**Two-axis die spray robot for casting machines of 500 to 800 t**

**Who and why**
- We equip and maintain die casting cells, and we build and repair our own equipment.
- After each shot both die halves must be blown clean, sprayed with release agent and dried. By hand this is slow, uneven and hot work.

**What it does**
- Moves forward and down between the open die halves, treats both at once, and withdraws.
- Stopping points are set for each die.

**Targets**
- Head centre reaches 550 mm ahead of the platen's front edge; head bottom reaches 850 mm below the platen's top
- Full forward move in 1.2 s, full descent in 1.5 s
- Per die half: at least 16 spray jets, each adjustable, over 400 mm of width, and 10 blowing jets
- Left, middle and right of each half switched separately; no dripping between shots
- Payload 20 kg beyond the standard head, for longer nozzles and hoses
- Whatever goes between the die halves: at most 250 mm thick

**Limits**
- Parked: 1,750 long, 900 wide, 2,750 mm above the platen; at most 50 mm ahead of its front edge
- Mass 650 kg; rated drive power 3.5 kW

**Interfaces**
- Platen top: eight M20 holes, at 22, 135 and 248 mm behind the front edge, 189 mm either side of centre, and at 22 mm, 64 mm either side
- 415 V three-phase, 24 V control; drives and PLC stand in a separate floor cabinet
- Air at 6 bar, G1; agent supply and return by hose, on G1/2 tails

**Conditions**
- Heat, agent mist and drips, all shifts
- The head must not fall on a stop or power loss, and must lock for shipping and service

**Making and cost**
- 50 a year, mid-priced
- Built by a plate and sheet-metal shop with machining. Plate comes in inch thicknesses; there is no money for moulds or casting patterns.

## Design

**What the strokes must be**

The parked head may stand only 50 mm ahead of the platen's edge, so I park it above the toe of the pedestal, with its centre 74 mm behind the edge. Reaching 550 mm ahead then takes 624 mm; I give the X axis 700 mm. The head's bottom parks 246 mm above the platen. Going 850 mm below takes 1,096 mm; the Y axis gets 1,200 mm.

**A ram that withdraws, an arm in one piece**

A fixed boom with a carriage would be simple, but it would stand 550 mm over the die all the time. The limit is 50 mm. So the whole horizontal member slides: a ram in a housing on the platen, with the vertical arm at its nose.

A two-stage telescopic arm would stand about 600 mm lower, but needs a second set of guides and a belt in the mist. A one-piece arm, with its hose loop, reaches 2,478 mm. The limit is 2,750 mm, so one piece wins.

**Pedestal and slide**

The foot takes the eight M20 bolts. Three webs of 15.9 mm plate lean back from it, which leaves room for the parked head in front. The X drive can brake the moving parts with 4.7 kN; their centre of gravity lies less than 1 m above the platen. About the front edge, the two rear bolts share at most 4,700 × 1,000 / 248 = 19 kN, a light load for M20. An overrun into the damper pushes harder, with 100 J / 18 mm = 5.6 kN on average; even three times that puts only 34 kN on each bolt, a quarter of the proof load of class 8.8.

A cast pedestal would need a pattern. At 50 a year I weld S235 plate, relieve the stresses, and then mill foot and top flange. Seats milled before welding would not stay parallel.

The ram is a 127 mm square tube with a 12.7 mm wall, on a welded sole that carries two size 30 rails. I estimate the arm at 91.5 kg; with 20 kg payload it weighs 1,094 N. Fully forward, it hangs 943 mm ahead of the front guide blocks. The blocks are 310 mm apart, so the arm alone lifts the rear pair with 1,094 × 943 / 310 = 3.3 kN. The section keeps about 10⁷ mm⁴ even where a cable slot opens its roof. Its sag under the arm is 1,094 × 943² × (943 + 310) / (3 × 210,000 × 10⁷) = 0.19 mm.

**A light beam for the arm**

The beam is a 6063 extrusion, 150 by 105.5 mm and 1,645 mm long, about 30 kg. The same section in steel would add 56 kg and raise the holding torque above the motor's rating. A steel box of 150 × 100 × 5 would weigh about the same as the aluminium, but its walls are too thin for the rails' threads, which run 14 mm deep. The extrusion has that depth, and its hollow takes the hoses.

With the arm down, one face of jets pushes with 113 N about 1,505 mm below the lower guide blocks. That bends the beam by about 0.2 mm.

The size 25 rails are 1,510 mm long. The blocks span 239 mm; travel and overrun take 1,220 mm, and two dampers 36 mm. That makes 1,495 mm, so the blocks never leave the rails.

**Rack drives, sized by speed and holding**

Air cylinders do not stop well at points set for each die. A belt on Y would drop the arm if it broke. Both axes therefore use a hardened rack and a 30-tooth pinion of module 2.

| | X | Y |
|---|---|---|
| Motor at 3,000 rpm | 1.5 kW, 4.77 N m | 2.0 kW, 6.37 N m |
| Reducer | 11:1 cycloidal | 7:1 planetary |
| Speed | 850 mm/s | 1,340 mm/s |
| Force, rated and peak | 1,570 and 4,700 N | 1,410 and 4,200 N |

X moves about 233 kg. At 4 m/s² it needs 930 N and covers 700 mm in 0.70/0.85 + 0.85/4 = 1.04 s. Y at 3.3 m/s² needs 111.5 × (9.81 + 3.3) = 1,460 N upward, a little over its rating for a moment, and takes 1.3 s.

Holding the arm takes 1,094 × 0.030 / 7 = 4.7 N m at the motor, below its rating. The 14 N m brake holds three times that, so I fit no counterbalance.

At peak force the X pinion pushes its shaft sideways with 4,700 / cos 20° = 5.0 kN. The reducer is rated for 6 kN radial, but this load acts near the shaft's end, so the supplier must confirm it there. The X teeth mesh over 20 mm. Their root stress is 4,700 / (20 × 2 × 0.36) = 330 MPa at peak and 110 MPa at rated force, which calls for hardened C45. The model's pinion is still plain C45, so its drawing must add the hardening.

Each reducer sits on a plate that can shift 1 mm each way to set the mesh, and is then dowelled. On X, two jack screws press that plate toward the rack.

**Thirty-eight nozzles on eight hoses**

Separate agent and air lines to every spray nozzle would mean 76 hoses. Instead, each face of the head is a 25 mm plate of 6061 with channels milled into its back and closed by a lid. Six 8 mm hoses feed three agent blocks on each face; two 16 mm hoses bring atomising and blowing air.

Each face has 19 spray nozzles at 57 mm pitch and 12 blow nozzles. A needle sets each spray nozzle's flow. A check valve under each one stops the head from draining. The air jet is 1 mm and the outlet 2 mm, four times the area, which keeps pressure in the mixing tube low.

**Keeping cables out of the spray**

The main chain carries only hoses, from the valve box to the arm's top and down inside the beam. The Y motor's cables run in a smaller chain, under a duct on the rear cover and inside the ram. The valve box is folded 1.9 mm sheet with a foam-sealed door, two drains and a raised collar round its cable hole. Sheet hoods keep drips off both motors.

Rails, blocks, racks, motors, reducers, chains and valves are bought, so that we can replace them on site.

**Stopping and locking**

A stop brakes both drives to rest, closes the brakes and then removes torque. Rubber-like dampers of 165 J end both travels. I estimate 100 J for an X overrun and 140 J for Y, with the drive no longer pushing; both are to be tested. An M10 screw through the lug at the arm's foot locks the raised arm to the carriage for shipping.

Fitting that screw means reaching under the arm, so for service a 12 mm pin of C45 goes in from beside it. The pin is screwed into a 12.7 mm plate on the ram's side, and its nose enters the same lug. It holds the arm without the motor's brake: 1,094 N at 25.4 mm from the plate bends it with 1,094 × 25.4 / 170 = 163 MPa, about half of what C45 bears before it yields. The Y drive at peak force would bend the pin, so the drives are locked off while it is in. Otherwise it is parked in a second thread of the plate, behind the lug.

**Order of assembly**

The ram gets its rails, rack, lock plate and guide blocks, then the base plate from beneath, and this slide is bolted to the pedestal. Carriage, housing and X drive follow. The arm is lowered into its blocks and propped until the Y drive and its brake are in. Then comes the neck. The locking pin's lug is part of it, so the arm stays slung from the crane until the neck is on and the pin is in. Head, covers, valve box and chain follow. Grease points for X are on the housing's wall, and for Y on the carriage's edge.

**Check against the brief**

- Forward reach: met, 626 mm. Depth: met, 954 mm.
- Move times: 1.04 and 1.3 s by calculation; to be tested.
- Jets: met, 19 spray and 12 blowing per face; the shorter spray row spans 456 mm.
- Separate switching: met for the agent, three blocks per face; missed for the air, as atomising and blowing air are each common to the whole head. Before release the buyer must say whether the air is to be split likewise, which takes ten more valves and hoses, and divided air channels in the head. Room for these hoses in chain and beam is still to be worked out. Dripping: to be tested.
- Payload of 20 kg: met in holding torque and drive force.
- Thickness between the dies: met, 221 mm from the front tips to the damper lug at the arm's foot.
- Parked size: met, 1,539 × 780 × 2,478 mm, and 19 mm ahead of the edge.
- Mass: met by estimate, about 490 kg. Power: met, 3.5 kW of motors.
- Platen bolts, air and agent connections: met. Supply: met, 415 V drives and 24 V control sit in the floor cabinet, wired through two receptacles.
- No fall on a stop or power loss, and locking: met at rest by brake and pin, and for shipping once the M10 screw is added; the brake closes without current and holds 14 N m against 4.7. The brake is proved at assembly; how far the arm drops if power fails in mid-descent is to be tested.
- Heat and mist over all shifts: to be tested. Cost: not costed, nor is the die for the beam's extrusion. The brief has no money for moulds: this need is missed, and the buyer must agree to pay for this die before release.

Weak spots that stay open: the head may descend only from X 400 on, because before that the pedestal's toe is in its way, and then the lowered hose chain would touch its elbow. The lowered tips thus stay at least 233 mm ahead of the platen's edge, and a thin fixed die half is sprayed from farther away; the buyer must name the thinnest, for a spray test. Y has one brake and no second safeguard, so nobody works under the arm without the locking pin; before release it needs a second brake, such as a clamp on a Y rail, or the buyer must agree to just one. The last is lifting. The robot does not stand by itself and hangs on the crane until it is bolted down. Safe lifting and shipping are missed: before release it needs lifting eyes above its centre of gravity, and a shipping stand, bolted to its foot, that reaches back past that centre. Still to be worked out are where that centre lies, how the slings pass the valve box and the hose chain, and which seat for the eyes carries the 490 kg. The model does not yet have the M10 shipping screw, a second Y brake, the lifting eyes, the shipping stand, or the extra valves, hoses and divided channels that split air would take.

design.py (build123d, millimetres) builds the pieces and their assembly, and ends with product, the parts list, where each made piece names the folder of its shop programs. Its other words: bodies: what moves as one, the first standing still; joins: how the copies of a body hold; joints: a tree, each at 0 in the pose drawn; after: joints that move first; holds_by: the pair that keeps a setting, or hand, or load; lifts_off: kept on by its weight, or free to be pulled out; stops: copies that meet at the end of a range; loops: pins that close a linkage; couples: gears, screws, belts and cables; cables: drawn only; order: each copy with the way it comes from, and how far; show: about six seconds of the product at work; stands: false if it is held, hung or bolted down; mounted: what a wall, door or bench holds; edge: stands at a table's edge; carries: the load of its use; yearly: how many are made in a year; spec: the ratings, loads, sizes and flows of such a product; drives: what moves each axis; tools: tool points with their payload; unit: two parts of one bought reducer or screw; tolerances: datums, sizes and fits that matter, by piece. Part 1 of 5:

FILE: design.py
"""Two-axis servo die sprayer for casting machines of 500 to 800 t: a ram (X) on a pedestal carries an arm (Y) with a two-faced spray head."""

from itertools import accumulate
from math import acos, asin, ceil, cos, degrees, hypot, pi, radians, sin, sqrt, tan

from build123d import *


# ---------------------------------------------------------------- stock and threads
SKIN, SHEET, GAUGE_12, GAUGE_11 = 1.52, 1.9, 2.66, 3.04
PLATE_5, PLATE_6, PLATE_8, PLATE_10, PLATE_13, PLATE_16, PLATE_19, PLATE_25 = 4.76, 6.35, 7.94, 9.53, 12.7, 15.88, 19.05, 25.4
BEND_R = 2  # inside radius of all thin sheet
SET_BACK = BEND_R + SHEET
G18, G14, G12, G34, G1 = 9.73, 13.16, 20.96, 26.44, 33.25  # ISO 228 pipe threads G1/8, G1/4, G1/2, G3/4 and G1
PITCH = {3: 0.5, 4: 0.7, 5: 0.8, 6: 1, 8: 1.25, 10: 1.5, 12: 1.75, G18: 0.907, G14: 1.337, G12: 1.814, G1: 2.309}
TAP_DRILL = {3: 2.5, 4: 3.3, 5: 4.2, 6: 5, 8: 6.8, 10: 8.5, 12: 10.2, G18: 8.8, G14: 11.8, G12: 19, G1: 31}
CLEAR = {3: 3.4, 4: 4.5, 5: 5.5, 6: 6.6, 8: 9, 10: 11, 12: 13.5}
CAP_HEAD = {3: 5.5, 4: 7, 5: 8.5, 6: 10, 8: 13, 10: 16, 12: 18}
KEY_SIZE = {3: 2.5, 4: 3, 5: 4, 6: 5, 8: 6, 10: 8, 12: 10}
COUNTERBORE = {5: 10, 6: 11, 8: 15, 10: 18}
DOWEL_GRIP, DOWEL_PLAY = 0.02, 0.03  # in the piece that holds a dowel, and in the one that slips over it
CLINCH_HOLE = 6.4  # for an M5 self-clinching nut


def grid(us, vs):
    return [(u, v) for u in us for v in vs]


def both(*values):
    return [s * v for v in values for s in (-1, 1)]


def row(first, step, count):
    return [first + step * k for k in range(count)]


def square(half):
    return grid(both(half), both(half))


def chain_pivots(start, pitch, headings):
    return list(accumulate(headings, lambda p, a: (p[0] + pitch * cos(radians(a)), p[1] + pitch * sin(radians(a))), initial=start))


# ---------------------------------------------------------------- pedestal
FOOT_L, FOOT_W, FOOT_T = 270, 422, 15.5
FOOT_HOLE = 22  # M20 bolts into the platen
FOOT_HOLES = grid(row(22, 113, 3), both(189)) + grid([22], both(64))
WEB_PITCH, WEB_H = 152, 510
WEB_FRONT, WEB_REAR, WEB_HEEL, WEB_KNEE = 240, 613, 389, 392
TOE_H, TOE_CHAMFER = 195, 50
FLANGE_T, FLANGE_W, FLANGE_Z = 18.5, 428, FOOT_T + WEB_H
TIE_L, TIE_W, TIE_T = 179, WEB_PITCH - PLATE_16, PLATE_16
TIE_MARKS, TIE_MARK_D = [(62, 96), (337, 365)], 6  # holes in the webs, on which the front tie and the shelf are centred for welding
SHELF_Z = FOOT_T + TIE_MARKS[1][1] - TIE_T / 2

# ---------------------------------------------------------------- slide housing
SLIDE_X, SLIDE_L = 244, 442
BASE_Z = FLANGE_Z + FLANGE_T
BASE_T, LAND_T, LAND_W = 15, 24.5, 248
SHOULDER_T, X_BLOCK_SINK = 31.5, 11  # the far guide blocks' datum, and their screws from beneath
BASE_W, EAR_W, EAR_L = 360, 416, 368
BASE_BOLTS = grid(row(22, 107.5, 4), both(194))
BASE_DOWELS = [(76, -194), (290, 194)]  # reamed through base plate and top flange together
HOUSING_BOLTS = grid(row(20, 134, 4), both(161))
HOUSING_FOOT_T, HOUSING_FOOT_W = 15, 53.975
HOUSING_Z = BASE_Z + BASE_T + HOUSING_FOOT_T
HOUSING_W, HOUSING_H, HOUSING_R = 268, 237, 12
WALL_Y, ROOF_Z = HOUSING_W / 2, HOUSING_Z + HOUSING_H
INNER_Y, CEILING_Z = WALL_Y - PLATE_10, ROOF_Z - PLATE_10
MOUTH_CHAMFER, MOUTH_Z, MOUTH_LIP_H, MOUTH_LIP_L = 25, 183, 15.875, 224
CABLE_X, CABLE_HOLE, CABLE_BORE = 620, 63, 54  # the cables' way from the box into the housing
PANEL_T, PANEL_R, PANEL_LIP = PLATE_5, 5, 33
PANEL_X = SLIDE_X + SLIDE_L + PANEL_R
PANEL_SCREWS = grid([672], [590, 680, 776])
GREASE_X, GREASE_Z, GREASE_PITCH, GREASE_HOLE = 417, 734, 19.5, 9
GREASE_SCREWS = grid(both(19), [0])
GREASE_OUTLETS = grid(row(-1.5 * GREASE_PITCH, GREASE_PITCH, 4), [-50])
SWITCH_X, SWITCH_Z = 263, 702
SWITCH_SCREWS = [(0, 10), (0, 51)]
WIPER_X, WIPER_Y, WIPER_L, WIPER_FELT_TOP, WIPER_INLET, WIPER_SCREWS = 453, 89, 20, 14, (-5.5, 22), [(0, 38), (0, 52)]
HOUSING_STUDS = grid(row(632, 20, 3), [-48])  # earth points under the roof

# ---------------------------------------------------------------- guides, racks and drives
X_TRAVEL, Y_TRAVEL, OVERRUN = 700, 1200, 10
# Profile guides, ISO 12090 sizes 30 (flanged blocks) and 25 (narrow blocks)
X_GUIDE = dict(w=28, h=26, length=1240, holes=row(20, 80, 16), screw=8, sink=12, height=42, gap=6, block=(98, 58), pattern=grid(both(26), both(36)))
Y_GUIDE = dict(w=23, h=22, length=1510, holes=row(35, 60, 25), screw=6, sink=9, height=40, gap=5.5, block=(84, 48), pattern=square(17.5))
BLOCK_FLANGE_W, BLOCK_FLANGE_T = 90, 16
GUIDE_PLAY, DATUM_H = 0.04, 3  # the height of the shoulders that the rails lie against
X_RAILS, X_RAIL_X, X_BLOCKS = both(46), 234, [315, 625]
Y_RAILS, Y_RAIL_Z, Y_BLOCKS = both(62), 569, [640, 795]
MODULE, TEETH, BACKLASH = 2, 30, 0.1
PINION_R, TOOTH_PITCH = MODULE * TEETH / 2, pi * MODULE
PINION_W, PINION_L, PINION_HUB = 25, 37, 44
DISC_D, DISC_T, DISC_RECESS = 30, 5, 5.5
RACK_SIZE, RACK_HOLE_DROP, RACK_SINK = 24, 13, 7
RACK_HOLE_TEETH, RACK_PIN_D, Y_RACK_PIN_TEETH = 20, 6, (55, 65)
X_RACK_TEETH, Y_RACK_TEETH = 140, 220
X_RATIO, Y_RATIO = 11, 7
GEAR_D, GEAR_L, ADAPTER_L = 90, 95, 35
SPIGOT_D, SPIGOT_L, SHAFT_D, SHAFT_L = 68, 20, 22, 31
KEY_W, KEY_L, KEY_TOP = 6, 28, 13.8  # DIN 6885 key 6 x 6
SHAFT_GRIP = 0.02  # the pinion is shrunk on
TAPER_ZS, TAPER_W = (-14, 11), 17  # the output's taper roller bearings 32006, back to back
GEAR_SCREWS = square(80 / 2 / sqrt(2))
MOTOR_SIZE, MOTOR_SPIGOT, MOTOR_SHAFT = 100, 95, 19
MOTOR_SCREWS = square(115 / 2 / sqrt(2))
MOTOR_Z = GEAR_L + ADAPTER_L
HUB_SCREW, HUB_SCREW_SEAT = (-15, MOTOR_Z - 18), 7
X_STATOR_L, Y_STATOR_L, BRAKE_L, ENCODER_L = 122, 134, 35, 33
PLUG_Y, PLUG_X = 58.5, 20  # the motor's three plugs
DRIVE_W, DRIVE_H, DRIVE_T = 112, 134, 12
DRIVE_SCREWS = grid(both(44), both(58))
DRIVE_HOLE, WASHER_T = 10, 1.6  # the plate shifts 1 each way on its M8 screws to set the mesh
DRIVE_DOWELS = [(-28, 58), (28, -58)]  # reamed in place once the mesh is set
DRIVE_OPENING, NOTCH_W, NOTCH_Y = 96, 34, 49
PAD_W, PAD_H, PAD_T, PAD_Y = 116, 140, 17, WALL_Y + 1  # the X drive's seat, welded into the wall and milled with the housing's feet
BUSH_W, BUSH_H, BUSH_R, BUSH_LIP, BUSH_STEP = 30, 13, 4, 1.5, 9  # takes the X motor's cables through the pad
JACK_X, JACK_BOLT_X, JACK_L, JACK_Z, JACK_SIZE = 21, 34, 88, 79, 15.875
JACK_SCREWS = grid(both(JACK_X), [PAD_Y - WALL_Y + DRIVE_T / 2])
X_DRIVE_X, X_DRIVE_Z = 527, 703
Y_DRIVE_Y, Y_DRIVE_Z = -15, 876
HOOD_W, HOOD_LIP, HOOD_T, HOOD_R = 126, 22, GAUGE_12, 3
HOOD_SET_BACK = HOOD_R + HOOD_T
X_HOOD_TOP, X_HOOD_L = 75, 333
X_HOOD_SCREWS = grid(both(HOOD_W / 2 + 13), [57, -47])
Y_HOOD_SCREWS = grid(both(HOOD_W / 2 + 13), [68, -44])
Y_HOOD_ROOF = [(-18, 137), (26, 137), (85, 79), (324, 79), (351, 54)]
BUFFER_D, BUFFER_END, BUFFER_H, BUFFER_STUD = 43, 30, 38, 8

# ---------------------------------------------------------------- ram and carriage
RAM_X, RAM_L = 195, 1283
RAM_SIZE, RAM_WALL, RAM_R = 127, PLATE_13, 19  # hot-finished hollow section, EN 10210, on a sole that carries the rails
SOLE_T, SOLE_RUN_ON = 12, 4  # the sole's threads run on into the tube
RAIL_Z = BASE_Z + LAND_T + X_GUIDE["height"]
RAM_Z = RAIL_Z + SOLE_T + RAM_SIZE / 2
RAM_TOP, RAM_FLOOR = RAM_Z + RAM_SIZE / 2, RAM_Z - RAM_SIZE / 2 + RAM_WALL
RAM_PORT, RAM_PORT_D, RAM_PORT_SCREWS = (43, 11), 24, square(26)
NOSE_SLOT, TAIL_SLOT, SLOT_R = (8, 84, -34, 36), (810, RAM_L + 20, -44, 44), 10  # cable ways
RAM_EARTH, FLOOR_THREAD = (830, 18.5), 8.5  # earth point and threads in the tube's floor
X_RACK_X = X_DRIVE_X - 14 * TOOTH_PITCH
X_RACK_Y = 86  # the rack runs clear of end panel and rear cover
RACK_BAR_SIZE, RACK_BAR_SHOULDER = 28.575, 10  # the bar stays below the pinion's teeth
LUG_W, LUG_H, LUG_HOLE, LUG_X, LUG_Z = 46, 50.8, 29, 520, 680  # the ram's end stops
DOG_L, DOG_SIZE, DOG_SINK, DOG_SCREWS = 50, 22.225, 10.5, grid(both(14), [0])
SENSING_GAP = 2
DOG_Z, DOG_LEAD = SWITCH_Z - SENSING_GAP - DOG_SIZE / 2, (DOG_L + OVERRUN) / 2
# From X_CLEAR on, head and chain are clear of pedestal and box; a cam on the ram then holds the X sensor on, which frees Y
X_CLEAR, ZONE_X, ZONE_Y, ZONE_Z = 400, 560, -79, 712
ZONE_BAR_W, ZONE_BAR_T, ZONE_CAM_L, SENSOR_LUG_L, SENSOR_LUG_Z, X_SENSOR_L = 25.4, 9.525, 330, 56, 734, 35
STOP_BAR_X, STOP_BAR_L, STOP_BAR_H, STOP_BAR_SCREWS, STOP_BAR_SINK = 223, 120, 31.75, grid([0], both(22)), 15
NOSE_T, NOSE_W, NOSE_H = 12, 148, 208
CARRIAGE_T, CARRIAGE_W, CARRIAGE_Z, CARRIAGE_H = 18.5, 194, 592, 364
CARRIAGE_X = RAM_X - NOSE_T
FIELD_H, FIELD_W = 2.5, 2 * Y_RAILS[1] - Y_GUIDE["block"][1]  # the raised field between the guide blocks is their datum
STRIKER_W, STRIKER_L, STRIKER_T, STRIKER_SCREWS = 31.75, 60, 9.525, grid([-CARRIAGE_T / 2], both(22))
LOCK_Y, LOCK_THREAD = 22, 20  # an M10 x 90 screw through the buffer lug into the carriage locks the raised arm for shipping
# For service a pin goes in from beside the arm, through a plate on the ram's side; x and z from the ram's front and the carriage's lower edge
LOCK_PLATE_SCREWS, LOCK_PIN_SPOTS = grid(row(18, 18, 2), [63]), [(-4.5, -61), (16, -32)]  # the pin's places: in the buffer lug, and parked behind it
LOCK_PIN_D, LOCK_PIN_L, LOCK_PIN_HEX, LOCK_PIN_THREAD, LOCK_PIN_PITCH = 12, 60, 22.225, 16, 2
CARRIAGE_BOLTS, CARRIAGE_SINK = grid(both(26), [54, 92]) + grid(both(44), [130]), 10.5
CARRIAGE_DOWELS = grid(both(44), [106])
NIPPLE_Z, NIPPLE_X, NIPPLE_ZS, NIPPLE_OUTLET = 883, 10, row(-17.5, 17.5, 3), (-12.25, 10)
NIPPLE_SCREWS = grid([0], both(34))
GREASE_WAY_Z, GREASE_WAY_L, GREASE_WAY_W, GREASE_WAY_D = 740, 104, 8, 3  # a groove takes a grease line past the rack
SENSOR_Z, SENSOR_YS, SENSOR_HOLE, Y_SENSOR_L = 775, (-22, 2), 12.5, 72  # overtravel and head clear
GUSSET_L, GUSSET_H, GUSSET_Y = 60, 48, 41  # on the tube's flat

# ---------------------------------------------------------------- rear cover
COVER_X, COVER_Z, COVER_L = PANEL_X + PANEL_T, 566, 822
COVER_SECTION = [(82, 0), (117, 0), (117, 142), (77, 207)]
COVER_H = COVER_SECTION[-1][1]
TRAY_W, TRAY_H = 168, 14
DUCT_W, DUCT_H, DUCT_LIP, DUCT_TOP_L, DUCT_SLOPE = 108, 47, 75, 738, 28
DUCT_SCREWS = grid(row(58, 187, 4), both(66))
COVER_SLOT, COVER_STUD = (49, 555, -44, 44, 10), (38, -38)  # the X chain's way into the ram, and an earth point

# ---------------------------------------------------------------- cables and hoses
POWER_D, BRAKE_D, ENCODER_D, CONTROL_D, LEAD_D, EARTH_D = 9, 6, 7, 8, 5, 3.5
AGENT_D, AIR_D, SUPPLY_D, GREASE_D = 8, 16, 12, 4
X_LANES = [(-3, POWER_D), (-11.5, BRAKE_D), (6, ENCODER_D), (-18, LEAD_D), (13, LEAD_D), (18.5, EARTH_D)]  # side by side in the X chain
# The clamp under the housing's roof holds the X motor's cables and the X switch's lead clear of the ram
CLAMP_AT, CLAMP_HEADING, CLAMP_L, CLAMP_H, CLAMP_LANE_Z = (566, 44), 147, 16, 23, 15
CLAMP_LANES, CLAMP_SCREW_YS = [(0, POWER_D), (10, BRAKE_D), (-10.5, ENCODER_D), (-19, LEAD_D)], (-27, 19)
CLAMP = Plane((*CLAMP_AT, CEILING_Z), x_dir=(cos(radians(CLAMP_HEADING)), sin(radians(CLAMP_HEADING)), 0), z_dir=(0, 0, -1)).location

# ---------------------------------------------------------------- X chain, from the rear cover's roof to the ram's floor
X_LINK_PITCH, X_LINK_H, X_LINK_IN, X_LINK_WALL, X_LINK_BAR, X_LINK_PIN, X_CHAIN_R = 32, 25, 21, 5, 3, 8, 60
X_LINK_BEND = degrees(2 * asin(X_LINK_PITCH / 2 / X_CHAIN_R))
X_HEADINGS = [0] * 12 + row(-180 / 7, -180 / 7, 7)
X_CHAIN_X, X_CHAIN_LOW = 745, RAM_FLOOR + X_LINK_H / 2 + 0.2
X_PIVOTS = chain_pivots((X_CHAIN_X, X_CHAIN_LOW - chain_pivots((0, 0), X_LINK_PITCH, X_HEADINGS)[-1][1]), X_LINK_PITCH, X_HEADINGS)
X_END_L, X_END_EAR_L, X_END_EAR_T, X_END_SCREW_X, X_END_SCREW_Y = 42, 16, 5, 34, 34

# ---------------------------------------------------------------- stand and valve box
STAND_X, STAND_W, STAND_H, STAND_R, STAND_LIP = 412, 260, 94, 5, 38
STAND_SCREWS = grid([20, 128, 233], both(80))
BOX_X, BOX_Z = 576, ROOF_Z + STAND_H
BOX_D, BOX_W, BOX_H, BOX_RIM = 194, 520, 410, 22
BOX_BOLTS = grid([31, 161], both(105))
DOOR_D, DOOR_GAP, DOOR_SEAL_T, DOOR_SEAL_W, DOOR_SEAL_INSET = 22.5, 3.5, 5, 6, 4
DOOR_X = BOX_D + DOOR_GAP + DOOR_D
HINGE_D, HINGE_L, HINGE_ZS = 8, 14, (26, 384)
HINGE_X, HINGE_Y = BOX_D - 1, -(BOX_W + HINGE_D) / 2
LATCHES, LATCH_D = grid([211], [69, 352]), 22
PORT_X, PORT_Z = 153, 46  # G1 air inlet
AIR_OUTLET_ZS = (47, 94)
MANIFOLD_SIZE, MANIFOLD_BELOW, MANIFOLD_ABOVE = 50.8, 32, 128
MANIFOLD_SCREWS = grid(both(17), [-24, 117])
AIR_SWITCH_Z, INLET_DEPTH, INLET_THREAD, PORT_THREAD = 70, 38, 18, 13
UNION_L, UNION_THREAD = 34, (7, 17)  # regulator and blow valve stand too close to be turned, and go on by union nuts
TAIL_ZS = (261, 213)  # agent supply and return
POWER_PLUG, SIGNAL_PLUG = (84, 47, 38), (30, 47, 24)  # x, z, diameter
# A sealed terminal box keeps spilt agent from the receptacles' backs; its glands take the cables at these places
TERMINAL_BOX, TERMINAL_D, TERMINAL_WALL, TERMINAL_LID_T, GLAND_L, GLAND_DS = (6, 115, 15, 79), 56, 2.5, 6, 14, (44, 26)
POWER_PINS = [(-6, 6, POWER_D), (6, 8, BRAKE_D), (6, -4, POWER_D), (-6, -8, BRAKE_D), (0, -12, EARTH_D)]
SIGNAL_PINS = [(-4, 3, ENCODER_D), (4, 3, ENCODER_D), (0, -4, CONTROL_D)]
DRAINS, DRAIN_D, COLLAR_H = grid([165], both(215)), 8, 15  # a leak leaves by the drains, not over the cable hole's collar
FRONT_GROMMETS, SIDE_GROMMETS, GROMMET_D = grid([228], [142, 189]), [(53, 313), (163, 99)], 18
# The mounting panel and all that it carries
BOSS_D, BOSS_L = 15.875, 12
BOSSES = grid([-205, 165], [60, 372])
MOUNT_X, MOUNT_BOX = SHEET + BOSS_L, (-220, 180, 45, 384)
MOUNT_FACE = MOUNT_X + GAUGE_12
EARTH_STUDS, DOOR_STUD, STUD_L, STUD_FLANGE_T, EARTH_WASHER_T = [(130, 70), (-170, 150), (60, 75)], (-170, 150), 16, 0.8, 0.7
TOOTHED_T = {5: 0.6, 8: 0.8}  # toothed washers that bond ram, duct and stand through their paint
VALVE_Z, VALVE_YS, VALVE_BASE = 150, row(-65, 26, 6), 40
VALVE_SCREWS, AGENT_PORT_YS = grid([-87, 132], [0]), (110, 90)
BOARD_W, BOARD_H, BOARD_T, BOARD_Y, BOARD_Z, STANDOFF_L = 130, 100, 1.6, -148, 305, 12
BOARD_HOLES = grid(both(60), both(45))
COIL_PLUGS = grid(row(-42, 12, 8), [-36])
SENSOR_PLUGS = grid([54], row(-30, 12, 6))
CONTROL_PLUG = (-12, 38)
GUARD_Y, GUARD_ZS, GUARD_D, GUARD_FOOT, GUARD_SCREWS = -77, (240, 384), 110, 24, grid([-63], [260, 364])  # between the hoses and the board

# ---------------------------------------------------------------- cable chain
LINK_PITCH, LINK_W, LINK_R, LINK_WALL, PIVOT_D, PIVOT_HEAD = 78, 114, 40, 10, 16, 24
LINK_BEND = 31  # stops in the laps hold the links between straight and this bend; they are left out
CHAIN_START, END_LINK_L, END_HEADING = (916, 1378), 124, 225
HEADINGS = [0] * 5 + row(23.7, 23.7, 5) + [142.4] * 15 + [154, 177.5, 201, 204]
PIVOTS = chain_pivots(CHAIN_START, LINK_PITCH, HEADINGS)
ELBOW_X, ELBOW_Z, ELBOW_L = 619, BOX_Z + BOX_H, 173
ELBOW_ROOF = [(0, GAUGE_11), (0, 50), (56, 105), (ELBOW_L, 105)]
ELBOW_SILL = [(122, GAUGE_11), (133, 17), (ELBOW_L, 17)]
ELBOW_SCREWS = grid([10, 62, 113], both(68))
ELBOW_WINDOW = (10, 116, -50, 50)
END_SCREWS = grid([19], both(23))
END_FLANGE_T, END_FLANGE_SCREWS = 8, grid(both(31), both(65))

# ---------------------------------------------------------------- arm
BEAM_FRONT, BEAM_BACK, BEAM_W, BEAM_Z = 19, CARRIAGE_X - CARRIAGE_T - Y_GUIDE["height"], 150, 569
BEAM_TOP, TOP_T = CARRIAGE_Z + CARRIAGE_H + STRIKER_T + Y_TRAVEL + OVERRUN + BUFFER_H, PLATE_19
BEAM_D, BEAM_L = BEAM_BACK - BEAM_FRONT, BEAM_TOP - BEAM_Z
BEAM_PORTS = grid([14, 75], both(61))
RACK_LAND, RACK_LAND_YS = 12, (14, 37)
Y_RACK_TOP = Y_DRIVE_Z + 201 * TOOTH_PITCH
FLAG_L, FLAG_W, FLAG_T, FLAG_SCREWS = 50, 15.875, 9.525, grid([0], both(14))
FLAG_LEAD = (FLAG_L + OVERRUN) / 2  # overtravel trips halfway to each buffer
HEAD_CLEAR = 15  # the head counts as clear down to this Y, well above the pedestal's toe
FLAGS = [(SENSOR_YS[0], SENSOR_Z - FLAG_LEAD), (SENSOR_YS[0], SENSOR_Z + Y_TRAVEL + FLAG_LEAD), (SENSOR_YS[1], SENSOR_Z + HEAD_CLEAR - FLAG_L / 2)]
ARM_COVER_Z, ARM_COVER_H = 553, 1768
ARM_COVER_SECTION = [(138.5, 95), (138.5, 107), (42.5, 107, 10), (0, 91)]
ARM_COVER_SCREWS = grid(both(25), [735, 1877])
TOP_BUFFER_X, TOP_REAR, TOP_TONGUE_W, TOP_TONGUE_END = 176, 154, 50, 197
HOOD_NOTCH_W, HOOD_NOTCH_X = 62, 17  # lets the top buffer down onto the carriage
FOOT_BUFFER, FOOT_BUFFER_Z = (180, -18), CARRIAGE_Z - OVERRUN - BUFFER_H
FOOT_LUG_L, FOOT_LUG_W, FOOT_LUG_H, FOOT_LUG_ROOT, FOOT_LUG_REBATE, FOOT_LUG_STEP = 78, 76.2, 50.8, 23, 6, 27
FOOT_LUG_BEVEL = 4  # for a weld that is dressed flush, under the rails
FOOT_LUG_THREAD, FOOT_LUG_GROOVE = 11, (12, 15)  # the groove lets a key reach the hood's upper screw
SLOPE_X = PIVOTS[-1][0] + END_LINK_L * cos(radians(END_HEADING))
SLOPE_Z = PIVOTS[-1][1] + END_LINK_L * sin(radians(END_HEADING))
TOP_CHEEK_Y = 73
BAND_SECTION = [(60, 125), (-49, 125), (-95, 98)]
BAND_ZS, BAND_EAR_L, BAND_SCREWS = (-146, -69), 76, grid([16, 60], both(102))

# ---------------------------------------------------------------- head
HEAD_X, HEAD_Z = 74, 390  # the middle of the head, level with the banks' tops
BLOCK_D, BLOCK_W, BLOCK_H, TONGUE_T, TONGUE_H = 100, 253, 27, 36, 122  # the tongue between the banks
BANK_W, BANK_H, BANK_T = 566, 144, 25
LID_X, LID_T = TONGUE_T / 2, PLATE_8  # bank, lid and tongue are bolted metal to metal
BANK_X = LID_X + LID_T
NOZZLE_PITCH, UPPER_Z, LOWER_Z, BLOW_Z, PORT_STEP = 57, -25, -85, -134, 9
UPPER_YS, LOWER_YS = row(-4 * NOZZLE_PITCH, NOZZLE_PITCH, 9), row(-4.5 * NOZZLE_PITCH, NOZZLE_PITCH, 10)
NOZZLES = grid(UPPER_YS, [UPPER_Z]) + grid(LOWER_YS, [LOWER_Z])
BLOW_YS = both(32, *row(85, 47, 5))
SLOT_ZS, SLOT_YS, SLOT_W = (-55, -114), (128, 254), 10
# Channels in a bank's back (y, y, z), with the holes that feed them
CHANNEL_W, CHANNEL_D, AGENT_Y, AIR_Y = 8, 10, 114, 28
AIR_ZS, AGENT_ZS = (UPPER_Z + PORT_STEP, LOWER_Z + PORT_STEP), (UPPER_Z - PORT_STEP, LOWER_Z - PORT_STEP)
CHANNELS = [(ys[0], ys[-1], z) for ys, z in zip((UPPER_YS, LOWER_YS), AIR_ZS)] + [(min(BLOW_YS), max(BLOW_YS), BLOW_Z)]
CHANNELS += [(a, b, z) for ys, z in zip((UPPER_YS, LOWER_YS), AGENT_ZS) for a, b in ((ys[0], -AGENT_Y), (ys[3], ys[-4]), (AGENT_Y, ys[-1]))]
BLOW_FEED_Z = -108
AGENT_FEEDS, AIR_FEEDS = grid([-AGENT_Y, 0, AGENT_Y], AGENT_ZS), grid(both(AIR_Y), [*AIR_ZS, BLOW_FEED_Z])
AGENT_INLETS = grid(both(9), [-AGENT_Y, 0, AGENT_Y])
AGENT_FEED_D, AGENT_FEED_L, AIR_FEED_D, PORT_D = 5.5, 9, 7.5, 3.3
CHECK_D, CHECK_SEAT_L = 6, 10  # a check valve in each nozzle's agent port shuts the spray off there
AIR_GALLERY_FEEDS = grid([-AIR_Y], AIR_ZS) + [(AIR_Y, BLOW_FEED_Z)]  # atomising air, blowing air
# Galleries in the block: place, thread, its length, and the drilled depth. The agent's are drilled from both ends, and plugged below
AGENT_GALLERY_L = (BLOCK_H + TONGUE_H) / 2 + 1
GALLERIES = [(c, G18, 10, AGENT_GALLERY_L) for c in AGENT_INLETS] + [((0, y), G12, 14, BLOCK_H - z + 4) for y, z in AIR_GALLERY_FEEDS[1:]]
NECK_THREAD, NECK_DOWEL_DEPTH, CLAMP_THREAD, LID_THREAD, NOZZLE_THREAD, TIP_SEAT_L = 16, 14, 14, 9.5, 9.5, 10
BANK_BOLTS, POSTS = grid(both(70), SLOT_ZS), grid(both(270), SLOT_ZS)
LID_SCREWS = grid(both(171, 228), [-6, -45, -65, -104, -124])  # beside the channels
# Screws in each end of a bank: x, z and drilled depth. The lower two shut cleaning holes; the upper one is for a spray shield
CLEANING_HOLES = [(20.5, AIR_ZS[0], 12), (5, AGENT_ZS[1], BANK_W / 2 - LOWER_YS[-1]), (5, BLOW_Z, 12)]
CLEANING_THREAD = 7.5
POST_D = 12.7
NOZZLE_SIZE, NOZZLE_T, NOZZLE_BOSS_D, NOZZLE_BOSS_H = 40, 22, 18, 10
NOZZLE_STEP_H = 4
NOZZLE_SCREWS = [(-14.5, 14.5), (14.5, -11.5)]  # out of step, so that a nozzle goes on one way only
# Inside a nozzle: the air jet has a quarter of the orifice's area, so that the mixing tube stays well below the agent's pressure
JET_D, MIXING_D, MIXING_Z, CROSS_Z, CROSS_THREAD = 1, 4, 5, 6.25, 6
SEAT_D, SEAT_Z, STEM_D, STEM_ZS, STEM_MOUTH, NEEDLE_THREAD = 2, 3.5, 5, (5, 14.5), 6.2, 9
TIP_BORE, SPRAY_ORIFICE, BLOW_ORIFICE, ORIFICE_L = 4, 2, 1.3, 5
SEAL_POCKET_D, SEAL_POCKET_H = 12, 1.5  # for an O-ring 8 x 2
TIP_THREAD, TIP_PITCH, TIP_THREAD_L, TIP_HEX, SPRAY_TIP_L, BLOW_TIP_L = 8, 1, 8, 11.112, 10, 25
NEEDLE_HEAD, NEEDLE_L, NEEDLE_GROOVE_Z, NEEDLE_SLOT = 9, 34, 10.35, (1.2, 2)  # all below the head
NECK_W, NECK_FOOT_W = 90, 198
NECK_FLANGE_T = PLATE_19  # the flange carries the foot buffer's lug
NECK_Z, NECK_BACK = HEAD_Z + BLOCK_H, HEAD_X + BLOCK_D / 2
NECK_LEG_H = BEAM_Z - NECK_Z - PLATE_13 - NECK_FLANGE_T
NECK_BOLTS, NECK_DOWELS = grid(both(28), both(86)), grid(both(28), [0])
HEAD_HOOD = [(BLOCK_W / 2 + SKIN, 1), (BLOCK_W / 2 + SKIN, 77), (56, 153)]
HEAD_HOOD_SCREWS = grid([0], [83, 137])
CLAMP_SCREWS = grid(both(24), [14])


# ================================================================ sketching and features
def rect(u0, u1, v0, v1, r=0):
    return [(u0, v0, r), (u1, v0, r), (u1, v1, r), (u0, v1, r)]


def centred(w, h, r=0):
    return rect(-w / 2, w / 2, -h / 2, h / 2, r)


def octagon(size, chamfer):
    a, b = size / 2, size / 2 - chamfer
    return [(a, -b), (a, b), (b, a), (-b, a), (-a, b), (-a, -b), (-b, -a), (b, -a)]


def hexagon(across):
    return [(across / sqrt(3) * cos(k * pi / 3), across / sqrt(3) * sin(k * pi / 3)) for k in range(6)]


def mirror_u(half):
    """The corners, then their mirror image in the v axis."""
    return half + [(-c[0], *c[1:]) for c in reversed(half)]


def mirror_v(half):
    return half + [(c[0], -c[1], *c[2:]) for c in reversed(half)]


def strip(path, t, r=BEND_R):
    """The section of bent sheet that lies to the left of a path; a corner may have an inside radius of its own."""
    ways = [Vector(b[0] - a[0], b[1] - a[1]).normalized() for a, b in zip(path, path[1:])]
    near, far = [], []
    for (u, v, *own), a, b in zip(path, ways[:1] + ways, ways + ways[-1:]):
        mitre, turn, inside = (a + b) * (t / (1 + a.dot(b))), a.cross(b).Z, sum(own) or r
        radii = (0, 0) if abs(turn) < 1e-9 else (inside + t, inside) if turn > 0 else (inside, inside + t)
        near.append((u, v, radii[0]))
        far.append((u - mitre.Y, v + mitre.X, radii[1]))
    return near + far[::-1]


def sketch(plane, corners):
    """A face through corners (u, v), or (u, v, radius) where they are round."""
    with BuildSketch(plane) as face:
        Polygon(*[c[:2] for c in corners], align=None)
        for r in sorted({c[2] for c in corners if any(c[2:])}):
            fillet([face.vertices().sort_by_distance((*c[:2], 0))[0] for c in corners if c[2:] == (r,)], r)
    return face.sketch


def pad(axis, start, stop, corners, mode=Mode.ADD):
    """Extrudes a sketch along "x" (drawn in y, z), "y" (in x, z), "z" (in x, y) or a plane's normal."""
    plane, sign = {"x": (Plane.YZ, 1), "y": (Plane.XZ, -1), "z": (Plane.XY, 1)}[axis] if isinstance(axis, str) else (axis, 1)
    extrude(sketch(plane.offset(sign * start), corners), amount=stop - start, dir=plane.z_dir * sign, mode=mode)


def pocket(axis, start, stop, corners):
    pad(axis, start, stop, corners, Mode.SUBTRACT)


def slots(start, stop, middles, length, width, rotation=0):
    """Round-ended slots cut along x; length is between the centres of their ends."""
    with BuildSketch(Plane.YZ.offset(start)) as face:
        with Locations(*middles):
            SlotCenterToCenter(length, width, rotation=rotation)
    extrude(face.sketch, amount=stop - start, mode=Mode.SUBTRACT)


def turned(profile, mode=Mode.ADD):
    """Revolves a profile (radius, z) about z."""
    revolve(sketch(Plane.XZ, profile), Axis.Z, mode=mode)


def flange(plane, a, b, length, t=SHEET, angle=90, ears=0, r=BEND_R):
    """Bends a flange toward the plane's normal along the outside corner a to b; the sheet lies to the left of that line."""
    start, stop = plane.from_local_coords((*a, 0)), plane.from_local_coords((*b, 0))
    along, span = (stop - start).normalized(), (stop - start).length
    section = Plane(start, x_dir=plane.z_dir.cross(along), z_dir=along)
    leg = lambda s: (-s * cos(radians(angle)), s * sin(radians(angle)))
    pad(section, 0, span, strip([leg(length), (0, 0), (r + t + 2, 0)], t, r))
    if ears:
        pad(section, -ears, span + ears, strip([leg(length), leg(r + t + 1)], t))


def up(z, points):
    """Places on a face that looks up; down, left (-y), right, front (-x) and back likewise."""
    return [Location((x, y, z)) for x, y in points]


def down(z, points):
    return [Location((x, y, z), (180, 0, 0)) for x, y in points]


def left(y, points):
    return [Location((x, y, z), (90, 0, 0)) for x, z in points]


def right(y, points):
    return [Location((x, y, z), (-90, 0, 0)) for x, z in points]


def front(x, points):
    return [Plane((x, y, z), x_dir=(0, -1, 0), z_dir=(-1, 0, 0)).location for y, z in points]


def back(x, points):
    return [Plane((x, y, z), x_dir=(0, 1, 0), z_dir=(1, 0, 0)).location for y, z in points]


def shifted(points, du, dv):
    return [(u + du, v + dv) for u, v in points]


def stud(places, d, height):
    with Locations(*places):
        Cylinder(d / 2, height, align=(Align.CENTER, Align.CENTER, Align.MIN))


def hole(places, d, depth):
    with Locations(*places):
        Cylinder(d / 2, depth, align=(Align.CENTER, Align.CENTER, Align.MAX), mode=Mode.SUBTRACT)


def drilled(places, d, depth):
    """A blind hole that ends in the drill's point."""
    hole(places, d, depth)
    with Locations(*[p * Pos(0, 0, -depth) for p in places]):
        Cone(0, d / 2, d / 2 / tan(radians(59)), align=(Align.CENTER, Align.CENTER, Align.MAX), mode=Mode.SUBTRACT)


def tapped(places, d, depth):
    """A blind thread, drilled three pitches deeper."""
    drilled(places, TAP_DRILL[d], depth + 3 * PITCH[d])
    hole(places, d, depth)


def counterbored(places, d, depth, sink):
    hole(places, CLEAR[d], depth)
    hole(places, COUNTERBORE[d], sink)


def chamfered(places, d, size):
    """A 90 degree mouth on a hole of that diameter."""
    with Locations(*places):
        Cone(d / 2, d / 2 + size, size, align=(Align.CENTER, Align.CENTER, Align.MAX), mode=Mode.SUBTRACT)


def countersunk(places, d, depth):
    """For an ISO 10642 screw, whose head is 2.24 d across."""
    hole(places, CLEAR[d], depth)
    chamfered(places, CLEAR[d], (2.24 * d - CLEAR[d]) / 2)


def slope(u, n):
    """x and z from the middle of the chain plate's top: u down its slope, n out of it."""
    return (u + n) / sqrt(2), (n - u) / sqrt(2)


def rack_holes(teeth):
    return row(RACK_HOLE_TEETH * TOOTH_PITCH / 2, RACK_HOLE_TEETH * TOOTH_PITCH, teeth // RACK_HOLE_TEETH)


# ================================================================ pedestal
def make_foot_plate():
    with BuildPart() as p:
        pad("z", 0, FOOT_T, rect(0, FOOT_L, -FOOT_W / 2, FOOT_W / 2, 3))
        hole(up(FOOT_T, FOOT_HOLES), FOOT_HOLE, FOOT_T)
    return p.part


def make_pedestal_web():
    with BuildPart() as p:
        pad("y", -PLATE_16 / 2, PLATE_16 / 2, [(0, 0), (WEB_HEEL, 0, 15), (WEB_REAR, WEB_KNEE, 20), (WEB_REAR, WEB_H), (WEB_FRONT, WEB_H),
                                               (WEB_FRONT, TOE_H, 42), (TOE_CHAMFER, TOE_H), (0, TOE_H - TOE_CHAMFER)])
        hole(right(PLATE_16 / 2, TIE_MARKS), TIE_MARK_D, PLATE_16)
    return p.part


def make_web_tie():
    with BuildPart() as p:
        pad("z", 0, TIE_T, rect(0, TIE_L, -TIE_W / 2, TIE_W / 2))
    return p.part


def make_top_flange():
    with BuildPart() as p:
        pad("z", 0, FLANGE_T, rect(WEB_FRONT - SLIDE_X, WEB_REAR - SLIDE_X + 1, -FLANGE_W / 2, FLANGE_W / 2, 3))
        hole(up(FLANGE_T, BASE_BOLTS), 12, FLANGE_T)
        hole(up(FLANGE_T, BASE_DOWELS), 10 - DOWEL_GRIP, FLANGE_T)
    return p.part


# ================================================================ slide housing
X_BLOCK_SCREWS = [(x - SLIDE_X + u, y + v) for x, y in grid(X_BLOCKS, X_RAILS) for u, v in X_GUIDE["pattern"]]
SHOULDER_Y = X_RAILS[1] + BLOCK_FLANGE_W / 2
CLAMP_SEATS = [tuple((CLAMP * Pos(0, y, 0)).position)[:2] for y in CLAMP_SCREW_YS]


def make_base_plate():
    with BuildPart() as p:
        pad("z", 0, SHOULDER_T, mirror_v([(0, -EAR_W / 2, 3), (EAR_L, -EAR_W / 2, 3), (EAR_L, -BASE_W / 2, 5), (SLIDE_L, -BASE_W / 2, 3)]))
        for s in (-1, 1):  # the housing's feet straddle the land that carries the guide blocks
            pocket("z", BASE_T, SHOULDER_T, rect(0, SLIDE_L, s * LAND_W / 2, s * EAR_W / 2))
        pocket("z", LAND_T, SHOULDER_T, rect(0, SLIDE_L, -LAND_W / 2, SHOULDER_Y))
        hole(up(BASE_T, BASE_BOLTS), CLEAR[12], BASE_T)
        hole(up(BASE_T, BASE_DOWELS), 10 + DOWEL_PLAY, BASE_T)
        hole(up(BASE_T, HOUSING_BOLTS), 10, BASE_T)
        counterbored(down(0, X_BLOCK_SCREWS), 10, LAND_T, X_BLOCK_SINK)
    return p.part


def make_housing_foot():
    inner = LAND_W / 2 + 0.2 - HOUSING_BOLTS[1][1]
    with BuildPart() as p:
        pad("z", 0, HOUSING_FOOT_T, rect(-SLIDE_L / 2, SLIDE_L / 2, inner, inner + HOUSING_FOOT_W))
        hole(up(HOUSING_FOOT_T, [(x - SLIDE_L / 2, 0) for x, y in HOUSING_BOLTS if y > 0]), CLEAR[10], HOUSING_FOOT_T)
    return p.part


def make_housing(keep):
    """Two bent halves, butt-welded along the roof."""
    on_wall = lambda points, x, z: shifted(points, x - SLIDE_X, z - HOUSING_Z)
    x, z = X_DRIVE_X - SLIDE_X, X_DRIVE_Z - HOUSING_Z
    with BuildPart() as p:
        pad("x", 0, SLIDE_L, strip(mirror_u([(WALL_Y, 0), (WALL_Y, HOUSING_H)]), PLATE_10, HOUSING_R))
        pocket("y", -WALL_Y, WALL_Y, [(0, MOUTH_Z), (MOUTH_CHAMFER, HOUSING_H - HOUSING_R - PLATE_10 - 0.5), (MOUTH_CHAMFER, HOUSING_H), (0, HOUSING_H)])
        pocket("y", INNER_Y, WALL_Y, rect(x - PAD_W / 2, x + PAD_W / 2, z - PAD_H / 2, z + PAD_H / 2, 3))
        hole(right(WALL_Y, shifted(grid(both(JACK_BOLT_X), [JACK_Z]), x, z)), 8, PLATE_10)
        hole(right(WALL_Y, on_wall(WIPER_SCREWS, WIPER_X, X_DRIVE_Z - PINION_R)) + up(HOUSING_H, shifted(CLAMP_SEATS, -SLIDE_X, 0)), 5, PLATE_10)
        hole(right(WALL_Y, on_wall(X_HOOD_SCREWS, X_DRIVE_X, X_DRIVE_Z) + on_wall(PANEL_SCREWS, 0, 0)), 5, PLATE_10)
        hole(right(WALL_Y, on_wall(SWITCH_SCREWS, SWITCH_X, SWITCH_Z)), CLEAR[5], PLATE_10)
        hole(left(-WALL_Y, on_wall(GREASE_SCREWS, GREASE_X, GREASE_Z) + on_wall(PANEL_SCREWS, 0, 0)), 5, PLATE_10)
        hole(left(-WALL_Y, on_wall(GREASE_OUTLETS, GREASE_X, GREASE_Z)), GREASE_HOLE, PLATE_10)  # grease lines
        hole(up(HOUSING_H, shifted(STAND_SCREWS, STAND_X - SLIDE_X, 0)), 8, PLATE_10)
        hole(up(HOUSING_H, [(CABLE_X - SLIDE_X, 0)]), CABLE_HOLE, PLATE_10)
        split(bisect_by=Plane.XZ, keep=keep)
    return p.part


def make_housing_near_half():
    return make_housing(Keep.TOP)


def make_housing_far_half():
    return make_housing(Keep.BOTTOM)


def make_mouth_lip():
    with BuildPart() as p:
        pad("y", -MOUTH_LIP_L / 2, MOUTH_LIP_L / 2, rect(0, ZONE_BAR_T, -MOUTH_LIP_H, 0))
    return p.part


def make_stop_lug():
    """Its root is at y = 0."""
    with BuildPart() as p:
        pad("x", -PLATE_19 / 2, PLATE_19 / 2, rect(0, LUG_W, -LUG_H / 2, LUG_H / 2))
        hole(back(PLATE_19 / 2, [(LUG_HOLE, 0)]), 8, PLATE_19)
    return p.part


SENSOR_LUG_HOLE = [(0, INNER_Y + ZONE_Y)]


def make_sensor_lug():
    """Its root is at y = 0."""
    with BuildPart() as p:
        pad("y", 0, SENSOR_LUG_L, rect(-ZONE_BAR_W / 2, ZONE_BAR_W / 2, 0, ZONE_BAR_T))
        hole(up(ZONE_BAR_T, SENSOR_LUG_HOLE), 12, ZONE_BAR_T)  # M12 x 1
    return p.part


WIPER_YS = (WIPER_Y - INNER_Y, WIPER_Y + RACK_SIZE - INNER_Y)


def make_rack_wiper():
    """Holds the felt and feeds it with grease. The origin is on the wall, level with the rack's pitch line."""
    with BuildPart() as p:
        pad("x", -WIPER_L / 2, WIPER_L / 2, [(WIPER_YS[0], WIPER_FELT_TOP), (0, WIPER_FELT_TOP), (0, 60), (-8, 60), (-8, 30), (WIPER_YS[0], 30)])
        hole(right(0, WIPER_SCREWS), CLEAR[5], 8)
    return p.part


def make_wiper_felt():
    """Wipes and greases the teeth on their way in to the pinion."""
    with BuildPart() as p:
        pad("x", -WIPER_L / 2, WIPER_L / 2, rect(*WIPER_YS, MODULE - 0.5, WIPER_FELT_TOP))
    return p.part


def make_end_panel():
    """Closes the housing's rear; the rear cover is welded to it."""
    side, low, high = WALL_Y + PANEL_T, HOUSING_Z - COVER_Z, ROOF_Z - COVER_Z
    face = Plane((PANEL_T, 0, 0), x_dir=(0, -1, 0), z_dir=(-1, 0, 0))
    with BuildPart() as p:
        pad("x", 0, PANEL_T, mirror_u([(WALL_Y - PANEL_R, -TRAY_H - 4, 3), (WALL_Y - PANEL_R, high, 18), (DUCT_W / 2, high), (DUCT_W / 2, COVER_H + DUCT_H)]))
        pocket("x", 0, PANEL_T, mirror_u([(114, 4, 3), (114, 141), (74, COVER_H - 4), (48, COVER_H - 4), (48, high - PLATE_10, 5)]))
        flange(face, (side, low + 4), (side, high - 24), PANEL_LIP, PANEL_T, r=PANEL_R)
        flange(face, (-side, high - 24), (-side, low + 4), PANEL_LIP, PANEL_T, r=PANEL_R)
        for places in (left(-side, shifted(PANEL_SCREWS, -PANEL_X, -COVER_Z)), right(side, shifted(PANEL_SCREWS, -PANEL_X, -COVER_Z))):
            hole(places, CLEAR[5], PANEL_T)
    return p.part


COVER_NUTS = DUCT_SCREWS + grid([X_CHAIN_X - X_END_SCREW_X - COVER_X], both(X_END_SCREW_Y))


def make_rear_cover():
    with BuildPart() as p:
        pad("x", 0, COVER_L, strip(mirror_u(COVER_SECTION), SHEET))
        pocket("z", COVER_H - SHEET, COVER_H, rect(*COVER_SLOT))
        hole(up(COVER_H, COVER_NUTS), CLINCH_HOLE, SHEET)
    return p.part


def make_cover_tray():
    with BuildPart() as p:
        pad("x", 0, COVER_L, strip(mirror_u([(-TRAY_W / 2, 0), (-TRAY_W / 2, -TRAY_H)]), SHEET))
    return p.part


def make_cover_cap():
    with BuildPart() as p:
        pad("x", 0, SHEET, mirror_u([(TRAY_W / 2, -TRAY_H, SET_BACK), (TRAY_W / 2, 0), *[(*c, SET_BACK) for c in COVER_SECTION[1:]]]))
    return p.part


def make_cable_duct():
    inner, flat = DUCT_W / 2 - SHEET, DUCT_W / 2 - SET_BACK
    with BuildPart() as p:
        pad("x", 0, COVER_L, strip(mirror_u([(-DUCT_LIP, 0), (-inner, 0), (-inner, DUCT_H - SHEET)]), SHEET))
        pocket("y", -DUCT_W, DUCT_W, [(DUCT_TOP_L - 2, DUCT_H), (DUCT_TOP_L - 2, DUCT_H - 5), (DUCT_TOP_L + 9, DUCT_H - 5), (COVER_L - 8, 6), (COVER_L, 6), (COVER_L, DUCT_H)])
        flange(Plane((0, 0, DUCT_H), x_dir=(1, 0, 0), z_dir=(0, 0, -1)), (DUCT_TOP_L, -flat), (DUCT_TOP_L, flat), 94, angle=DUCT_SLOPE, ears=BEND_R - 0.5)
        hole(up(SHEET, DUCT_SCREWS), CLEAR[5], SHEET)
    return p.part


def make_cable_clamp():
    with BuildPart() as p:
        pad("x", -CLAMP_L / 2, CLAMP_L / 2, rect(CLAMP_SCREW_YS[0] - 7, CLAMP_SCREW_YS[1] + 7, 0, CLAMP_H))
        for y, d in CLAMP_LANES:
            hole(back(CLAMP_L / 2, [(y, CLAMP_LANE_Z)]), d, CLAMP_L)
        hole(up(CLAMP_H, grid([0], CLAMP_SCREW_YS)), CLEAR[5], CLAMP_H)
    return p.part


def x_link_laps(pivot, way, fork):
    """A link's two laps round a pivot, running that way from it: outer ones, which hold the pins, or inner ones, which turn on them."""
    r, middle, outside = X_LINK_H / 2, X_LINK_IN + X_LINK_WALL / 2, X_LINK_IN + X_LINK_WALL
    ends = right(middle + 0.1, [(pivot, 0)]) + left(-middle - 0.1, [(pivot, 0)]) if fork else right(X_LINK_IN, [(pivot, 0)]) + left(-X_LINK_IN, [(pivot, 0)])
    stud(ends, X_LINK_H, X_LINK_WALL / 2 - 0.1)
    for s in (-1, 1):
        pad("y", *((s * (middle + 0.1), s * outside) if fork else (s * X_LINK_IN, s * (middle - 0.1))), rect(pivot, pivot + way * (r + 1), -r, r))
    hole(right(outside, [(pivot, 0)]) + left(-outside, [(pivot, 0)]), X_LINK_PIN + (0 if fork else 0.2), X_LINK_WALL)


def x_link_frame(start, stop, low=-X_LINK_H / 2):
    """Both sides at their full thickness, and the bars between them."""
    r, outside = X_LINK_H / 2, X_LINK_IN + X_LINK_WALL
    pad("x", start, stop, rect(-outside, outside, low, r))
    pocket("x", start, stop, centred(2 * X_LINK_IN, X_LINK_H - 2 * X_LINK_BAR))


def make_x_chain_link():
    """Runs along x from pivot to pivot. Stops in its laps hold it straight and at its radius; they are left out"""
    lap = X_LINK_H / 2 + 0.5
    with BuildPart() as p:
        x_link_frame(lap, X_LINK_PITCH - lap)
        x_link_laps(0, 1, True)
        x_link_laps(X_LINK_PITCH, -1, False)
    return p.part


def make_x_chain_pivot():
    with BuildPart() as p:
        stud(down(0, [(0, 0)]), X_LINK_PIN, X_LINK_WALL - 0.2)
    return p.part

def make_x_chain_end(height, fork):
    """Stands that far below its pivot, and grips the cables at its mouth."""
    ears = (-X_END_L, X_END_EAR_L - X_END_L)
    with BuildPart() as p:
        x_link_frame(-X_END_L, -X_LINK_H / 2 - 0.5, -height)
        x_link_laps(0, -1, fork)
        pad("x", *ears, rect(-X_END_SCREW_Y - 7, X_END_SCREW_Y + 7, -height, X_END_EAR_T - height))
        pad("x", *ears, centred(2 * X_LINK_IN, X_LINK_H))
        for y, d in X_LANES:
            hole(back(ears[1], [(y, 0)]), d, X_END_EAR_L)
        hole(up(X_END_EAR_T - height, grid([-X_END_SCREW_X], both(X_END_SCREW_Y))), CLEAR[5], X_END_EAR_T)
    return p.part


X_END_HEIGHTS = X_PIVOTS[0][1] - COVER_Z - COVER_H, X_CHAIN_LOW - RAM_FLOOR


def make_grease_distributor():
    """A bar with a nipple at each end and four metering valves, whose outlets pass through the wall; z points away from it."""
    valves = lambda v: [Location((u, v, 8), (90, 0, 0)) for u, _ in GREASE_OUTLETS]
    with BuildPart() as p:
        pad("z", 0, 14, centred(89, 14, 3))
        stud(front(-44.5, [(-2, 7)]) + back(44.5, [(-2, 7)]), 9, 4)
        stud(front(-48.5, [(-2, 7)]) + back(48.5, [(-2, 7)]), 6.5, 6)
        stud(valves(-7), 11, 51)
        for v, length in ((-13, 6), (-23, 20), (-47, 11)):
            stud(valves(v), 14, length)
        stud(down(8, GREASE_OUTLETS), 8, 10)
        hole(up(14, GREASE_SCREWS), CLEAR[5], 14)
    return p.part


def make_limit_switch():
    """Its sensing face is at z = 0, its back at y = 0."""
    with BuildPart() as p:
        pad("y", -48, 0, rect(-17, 17, 24, 82, 3))
        pad("y", -10, 0, rect(-10, 10, 2, 30, 3))
        pad("z", 0, 24, rect(-13, 13, -50, -24, 3))
        hole(right(0, SWITCH_SCREWS), 5, 10)
    return p.part


def make_buffer():
    """A hollow barrel on its stud."""
    end, belly, third = BUFFER_END / 2, BUFFER_D / 2, BUFFER_H / 3
    with BuildPart() as p:
        turned([(0, -BUFFER_STUD), (4, -BUFFER_STUD), (4, 0), (end, 0), (belly, third, 20), (belly, 2 * third, 20), (end, BUFFER_H),
                (end - 7, BUFFER_H), (belly - 7, 2 * third, 13), (belly - 7, third, 13), (end - 4, 6), (0, 6)])
    return p.part


# ================================================================ guides and racks
def rail_section(guide, play=0):
    w, h = guide["w"] / 2, guide["h"]
    return mirror_u([(w + play, 0), (w + play, 0.3 * h), (0.72 * w + play, 0.44 * h), (0.72 * w + play, 0.58 * h), (w + play, 0.72 * h), (w + play, h - 1 + play), (w - 1 + play, h + play)])


def make_rail(guide):
    with BuildPart() as p:
        pad("x", 0, guide["length"], rail_section(guide))
        counterbored(up(guide["h"], grid(guide["holes"], [0])), guide["screw"], guide["h"], guide["sink"])
    return p.part


def make_guide_block(guide):
    (length, width), top = guide["block"], guide["height"]
    with BuildPart() as p:
        pad("x", -length / 2, length / 2, rect(-width / 2 + 1, width / 2 - 1, guide["gap"], top - 1))
        pad("x", -length / 2 + 13, length / 2 - 13, rect(-width / 2, width / 2, guide["gap"], top))
        if guide is X_GUIDE:
            pad("x", -length / 2 + 13, length / 2 - 13, rect(-BLOCK_FLANGE_W / 2, BLOCK_FLANGE_W / 2, top - BLOCK_FLANGE_T, top))
            hole(up(top, guide["pattern"]), 10, BLOCK_FLANGE_T)
        else:
            hole(up(top, guide["pattern"]), guide["screw"], Y_BLOCK_THREAD)
        pocket("x", -length / 2, length / 2, rail_section(guide, GUIDE_PLAY))
    return p.part


def make_rack(teeth, pin_teeth=()):
    """The pitch line runs along x, the teeth point up, and y = 0 is the face that is screwed down."""
    flank, half, length = tan(radians(20)), (TOOTH_PITCH / 2 - BACKLASH) / 2, teeth * TOOTH_PITCH
    tooth = [(-half - 1.25 * MODULE * flank, -1.25 * MODULE), (-half + MODULE * flank, MODULE), (half - MODULE * flank, MODULE), (half + 1.25 * MODULE * flank, -1.25 * MODULE)]
    edge = [c for x in row(TOOTH_PITCH / 2, TOOTH_PITCH, teeth) for c in shifted(tooth, x, 0)]
    with BuildPart() as p:
        pad("y", 0, RACK_SIZE, [(0, MODULE - RACK_SIZE), (0, -1.25 * MODULE), *edge, (length, -1.25 * MODULE), (length, MODULE - RACK_SIZE)])
        counterbored(right(RACK_SIZE, grid(rack_holes(teeth), [-RACK_HOLE_DROP])), 6, RACK_SIZE, RACK_SINK)
        for k in pin_teeth:
            hole(right(RACK_SIZE, [(k * TOOTH_PITCH, -RACK_HOLE_DROP)]), RACK_PIN_D, RACK_SIZE)
    return p.part


# ================================================================ drives: z runs from the gearhead's face toward the motor
def make_drive_plate():
    with BuildPart() as p:
        pad("z", -DRIVE_T, 0, centred(DRIVE_W, DRIVE_H, 3))
        pocket("z", -DRIVE_T, 0, rect(-NOTCH_W / 2, NOTCH_W / 2, NOTCH_Y, DRIVE_H, 4))
        hole(up(0, [(0, 0)]), SPIGOT_D, DRIVE_T)
        chamfered(up(0, [(0, 0)]), SPIGOT_D, 0.8)
        hole(up(0, GEAR_SCREWS), CLEAR[6], DRIVE_T)
        hole(up(0, DRIVE_SCREWS), DRIVE_HOLE, DRIVE_T)
        hole(up(0, DRIVE_DOWELS), 8 + DOWEL_PLAY, DRIVE_T)
    return p.part


BUSH_WINDOW = (-BUSH_W / 2, BUSH_W / 2, PLUG_Y - BUSH_H / 2, PLUG_Y + BUSH_H / 2, BUSH_R)
BUSH_LANES = [(0, POWER_D), (-BUSH_STEP, BRAKE_D), (BUSH_STEP, ENCODER_D)]


def make_drive_pad():
    with BuildPart() as p:
        pad("z", -PAD_T, 0, centred(PAD_W, PAD_H, 3))
        hole(up(0, [(0, 0)]), DRIVE_OPENING, PAD_T)
        pocket("z", -PAD_T, 0, rect(*BUSH_WINDOW))
        hole(up(0, DRIVE_SCREWS), 8, PAD_T)
        hole(up(0, DRIVE_DOWELS), 8 - DOWEL_GRIP, PAD_T)
    return p.part


def make_cable_bush():
    lip = [edge + s * BUSH_LIP for edge, s in zip(BUSH_WINDOW, (-1, 1, -1, 1, 1))]
    with BuildPart() as p:
        pad("z", -PAD_T, 0, rect(*BUSH_WINDOW))
        for z in (-PAD_T - 2, 0):
            pad("z", z, z + 2, rect(*lip))
        for x, d in BUSH_LANES:
            hole(up(2, [(x, PLUG_Y)]), d, PAD_T + 4)
    return p.part


def make_jack_block():
    """Its two screws press the drive plate toward the rack, which sets the backlash."""
    with BuildPart() as p:
        pad("x", -JACK_L / 2, JACK_L / 2, rect(-JACK_SIZE / 2, JACK_SIZE / 2, 0, JACK_SIZE))
        hole(up(JACK_SIZE, grid(both(JACK_BOLT_X), [0])), CLEAR[8], JACK_SIZE)
        hole(right(JACK_SIZE / 2, JACK_SCREWS), 6, JACK_SIZE)
    return p.part
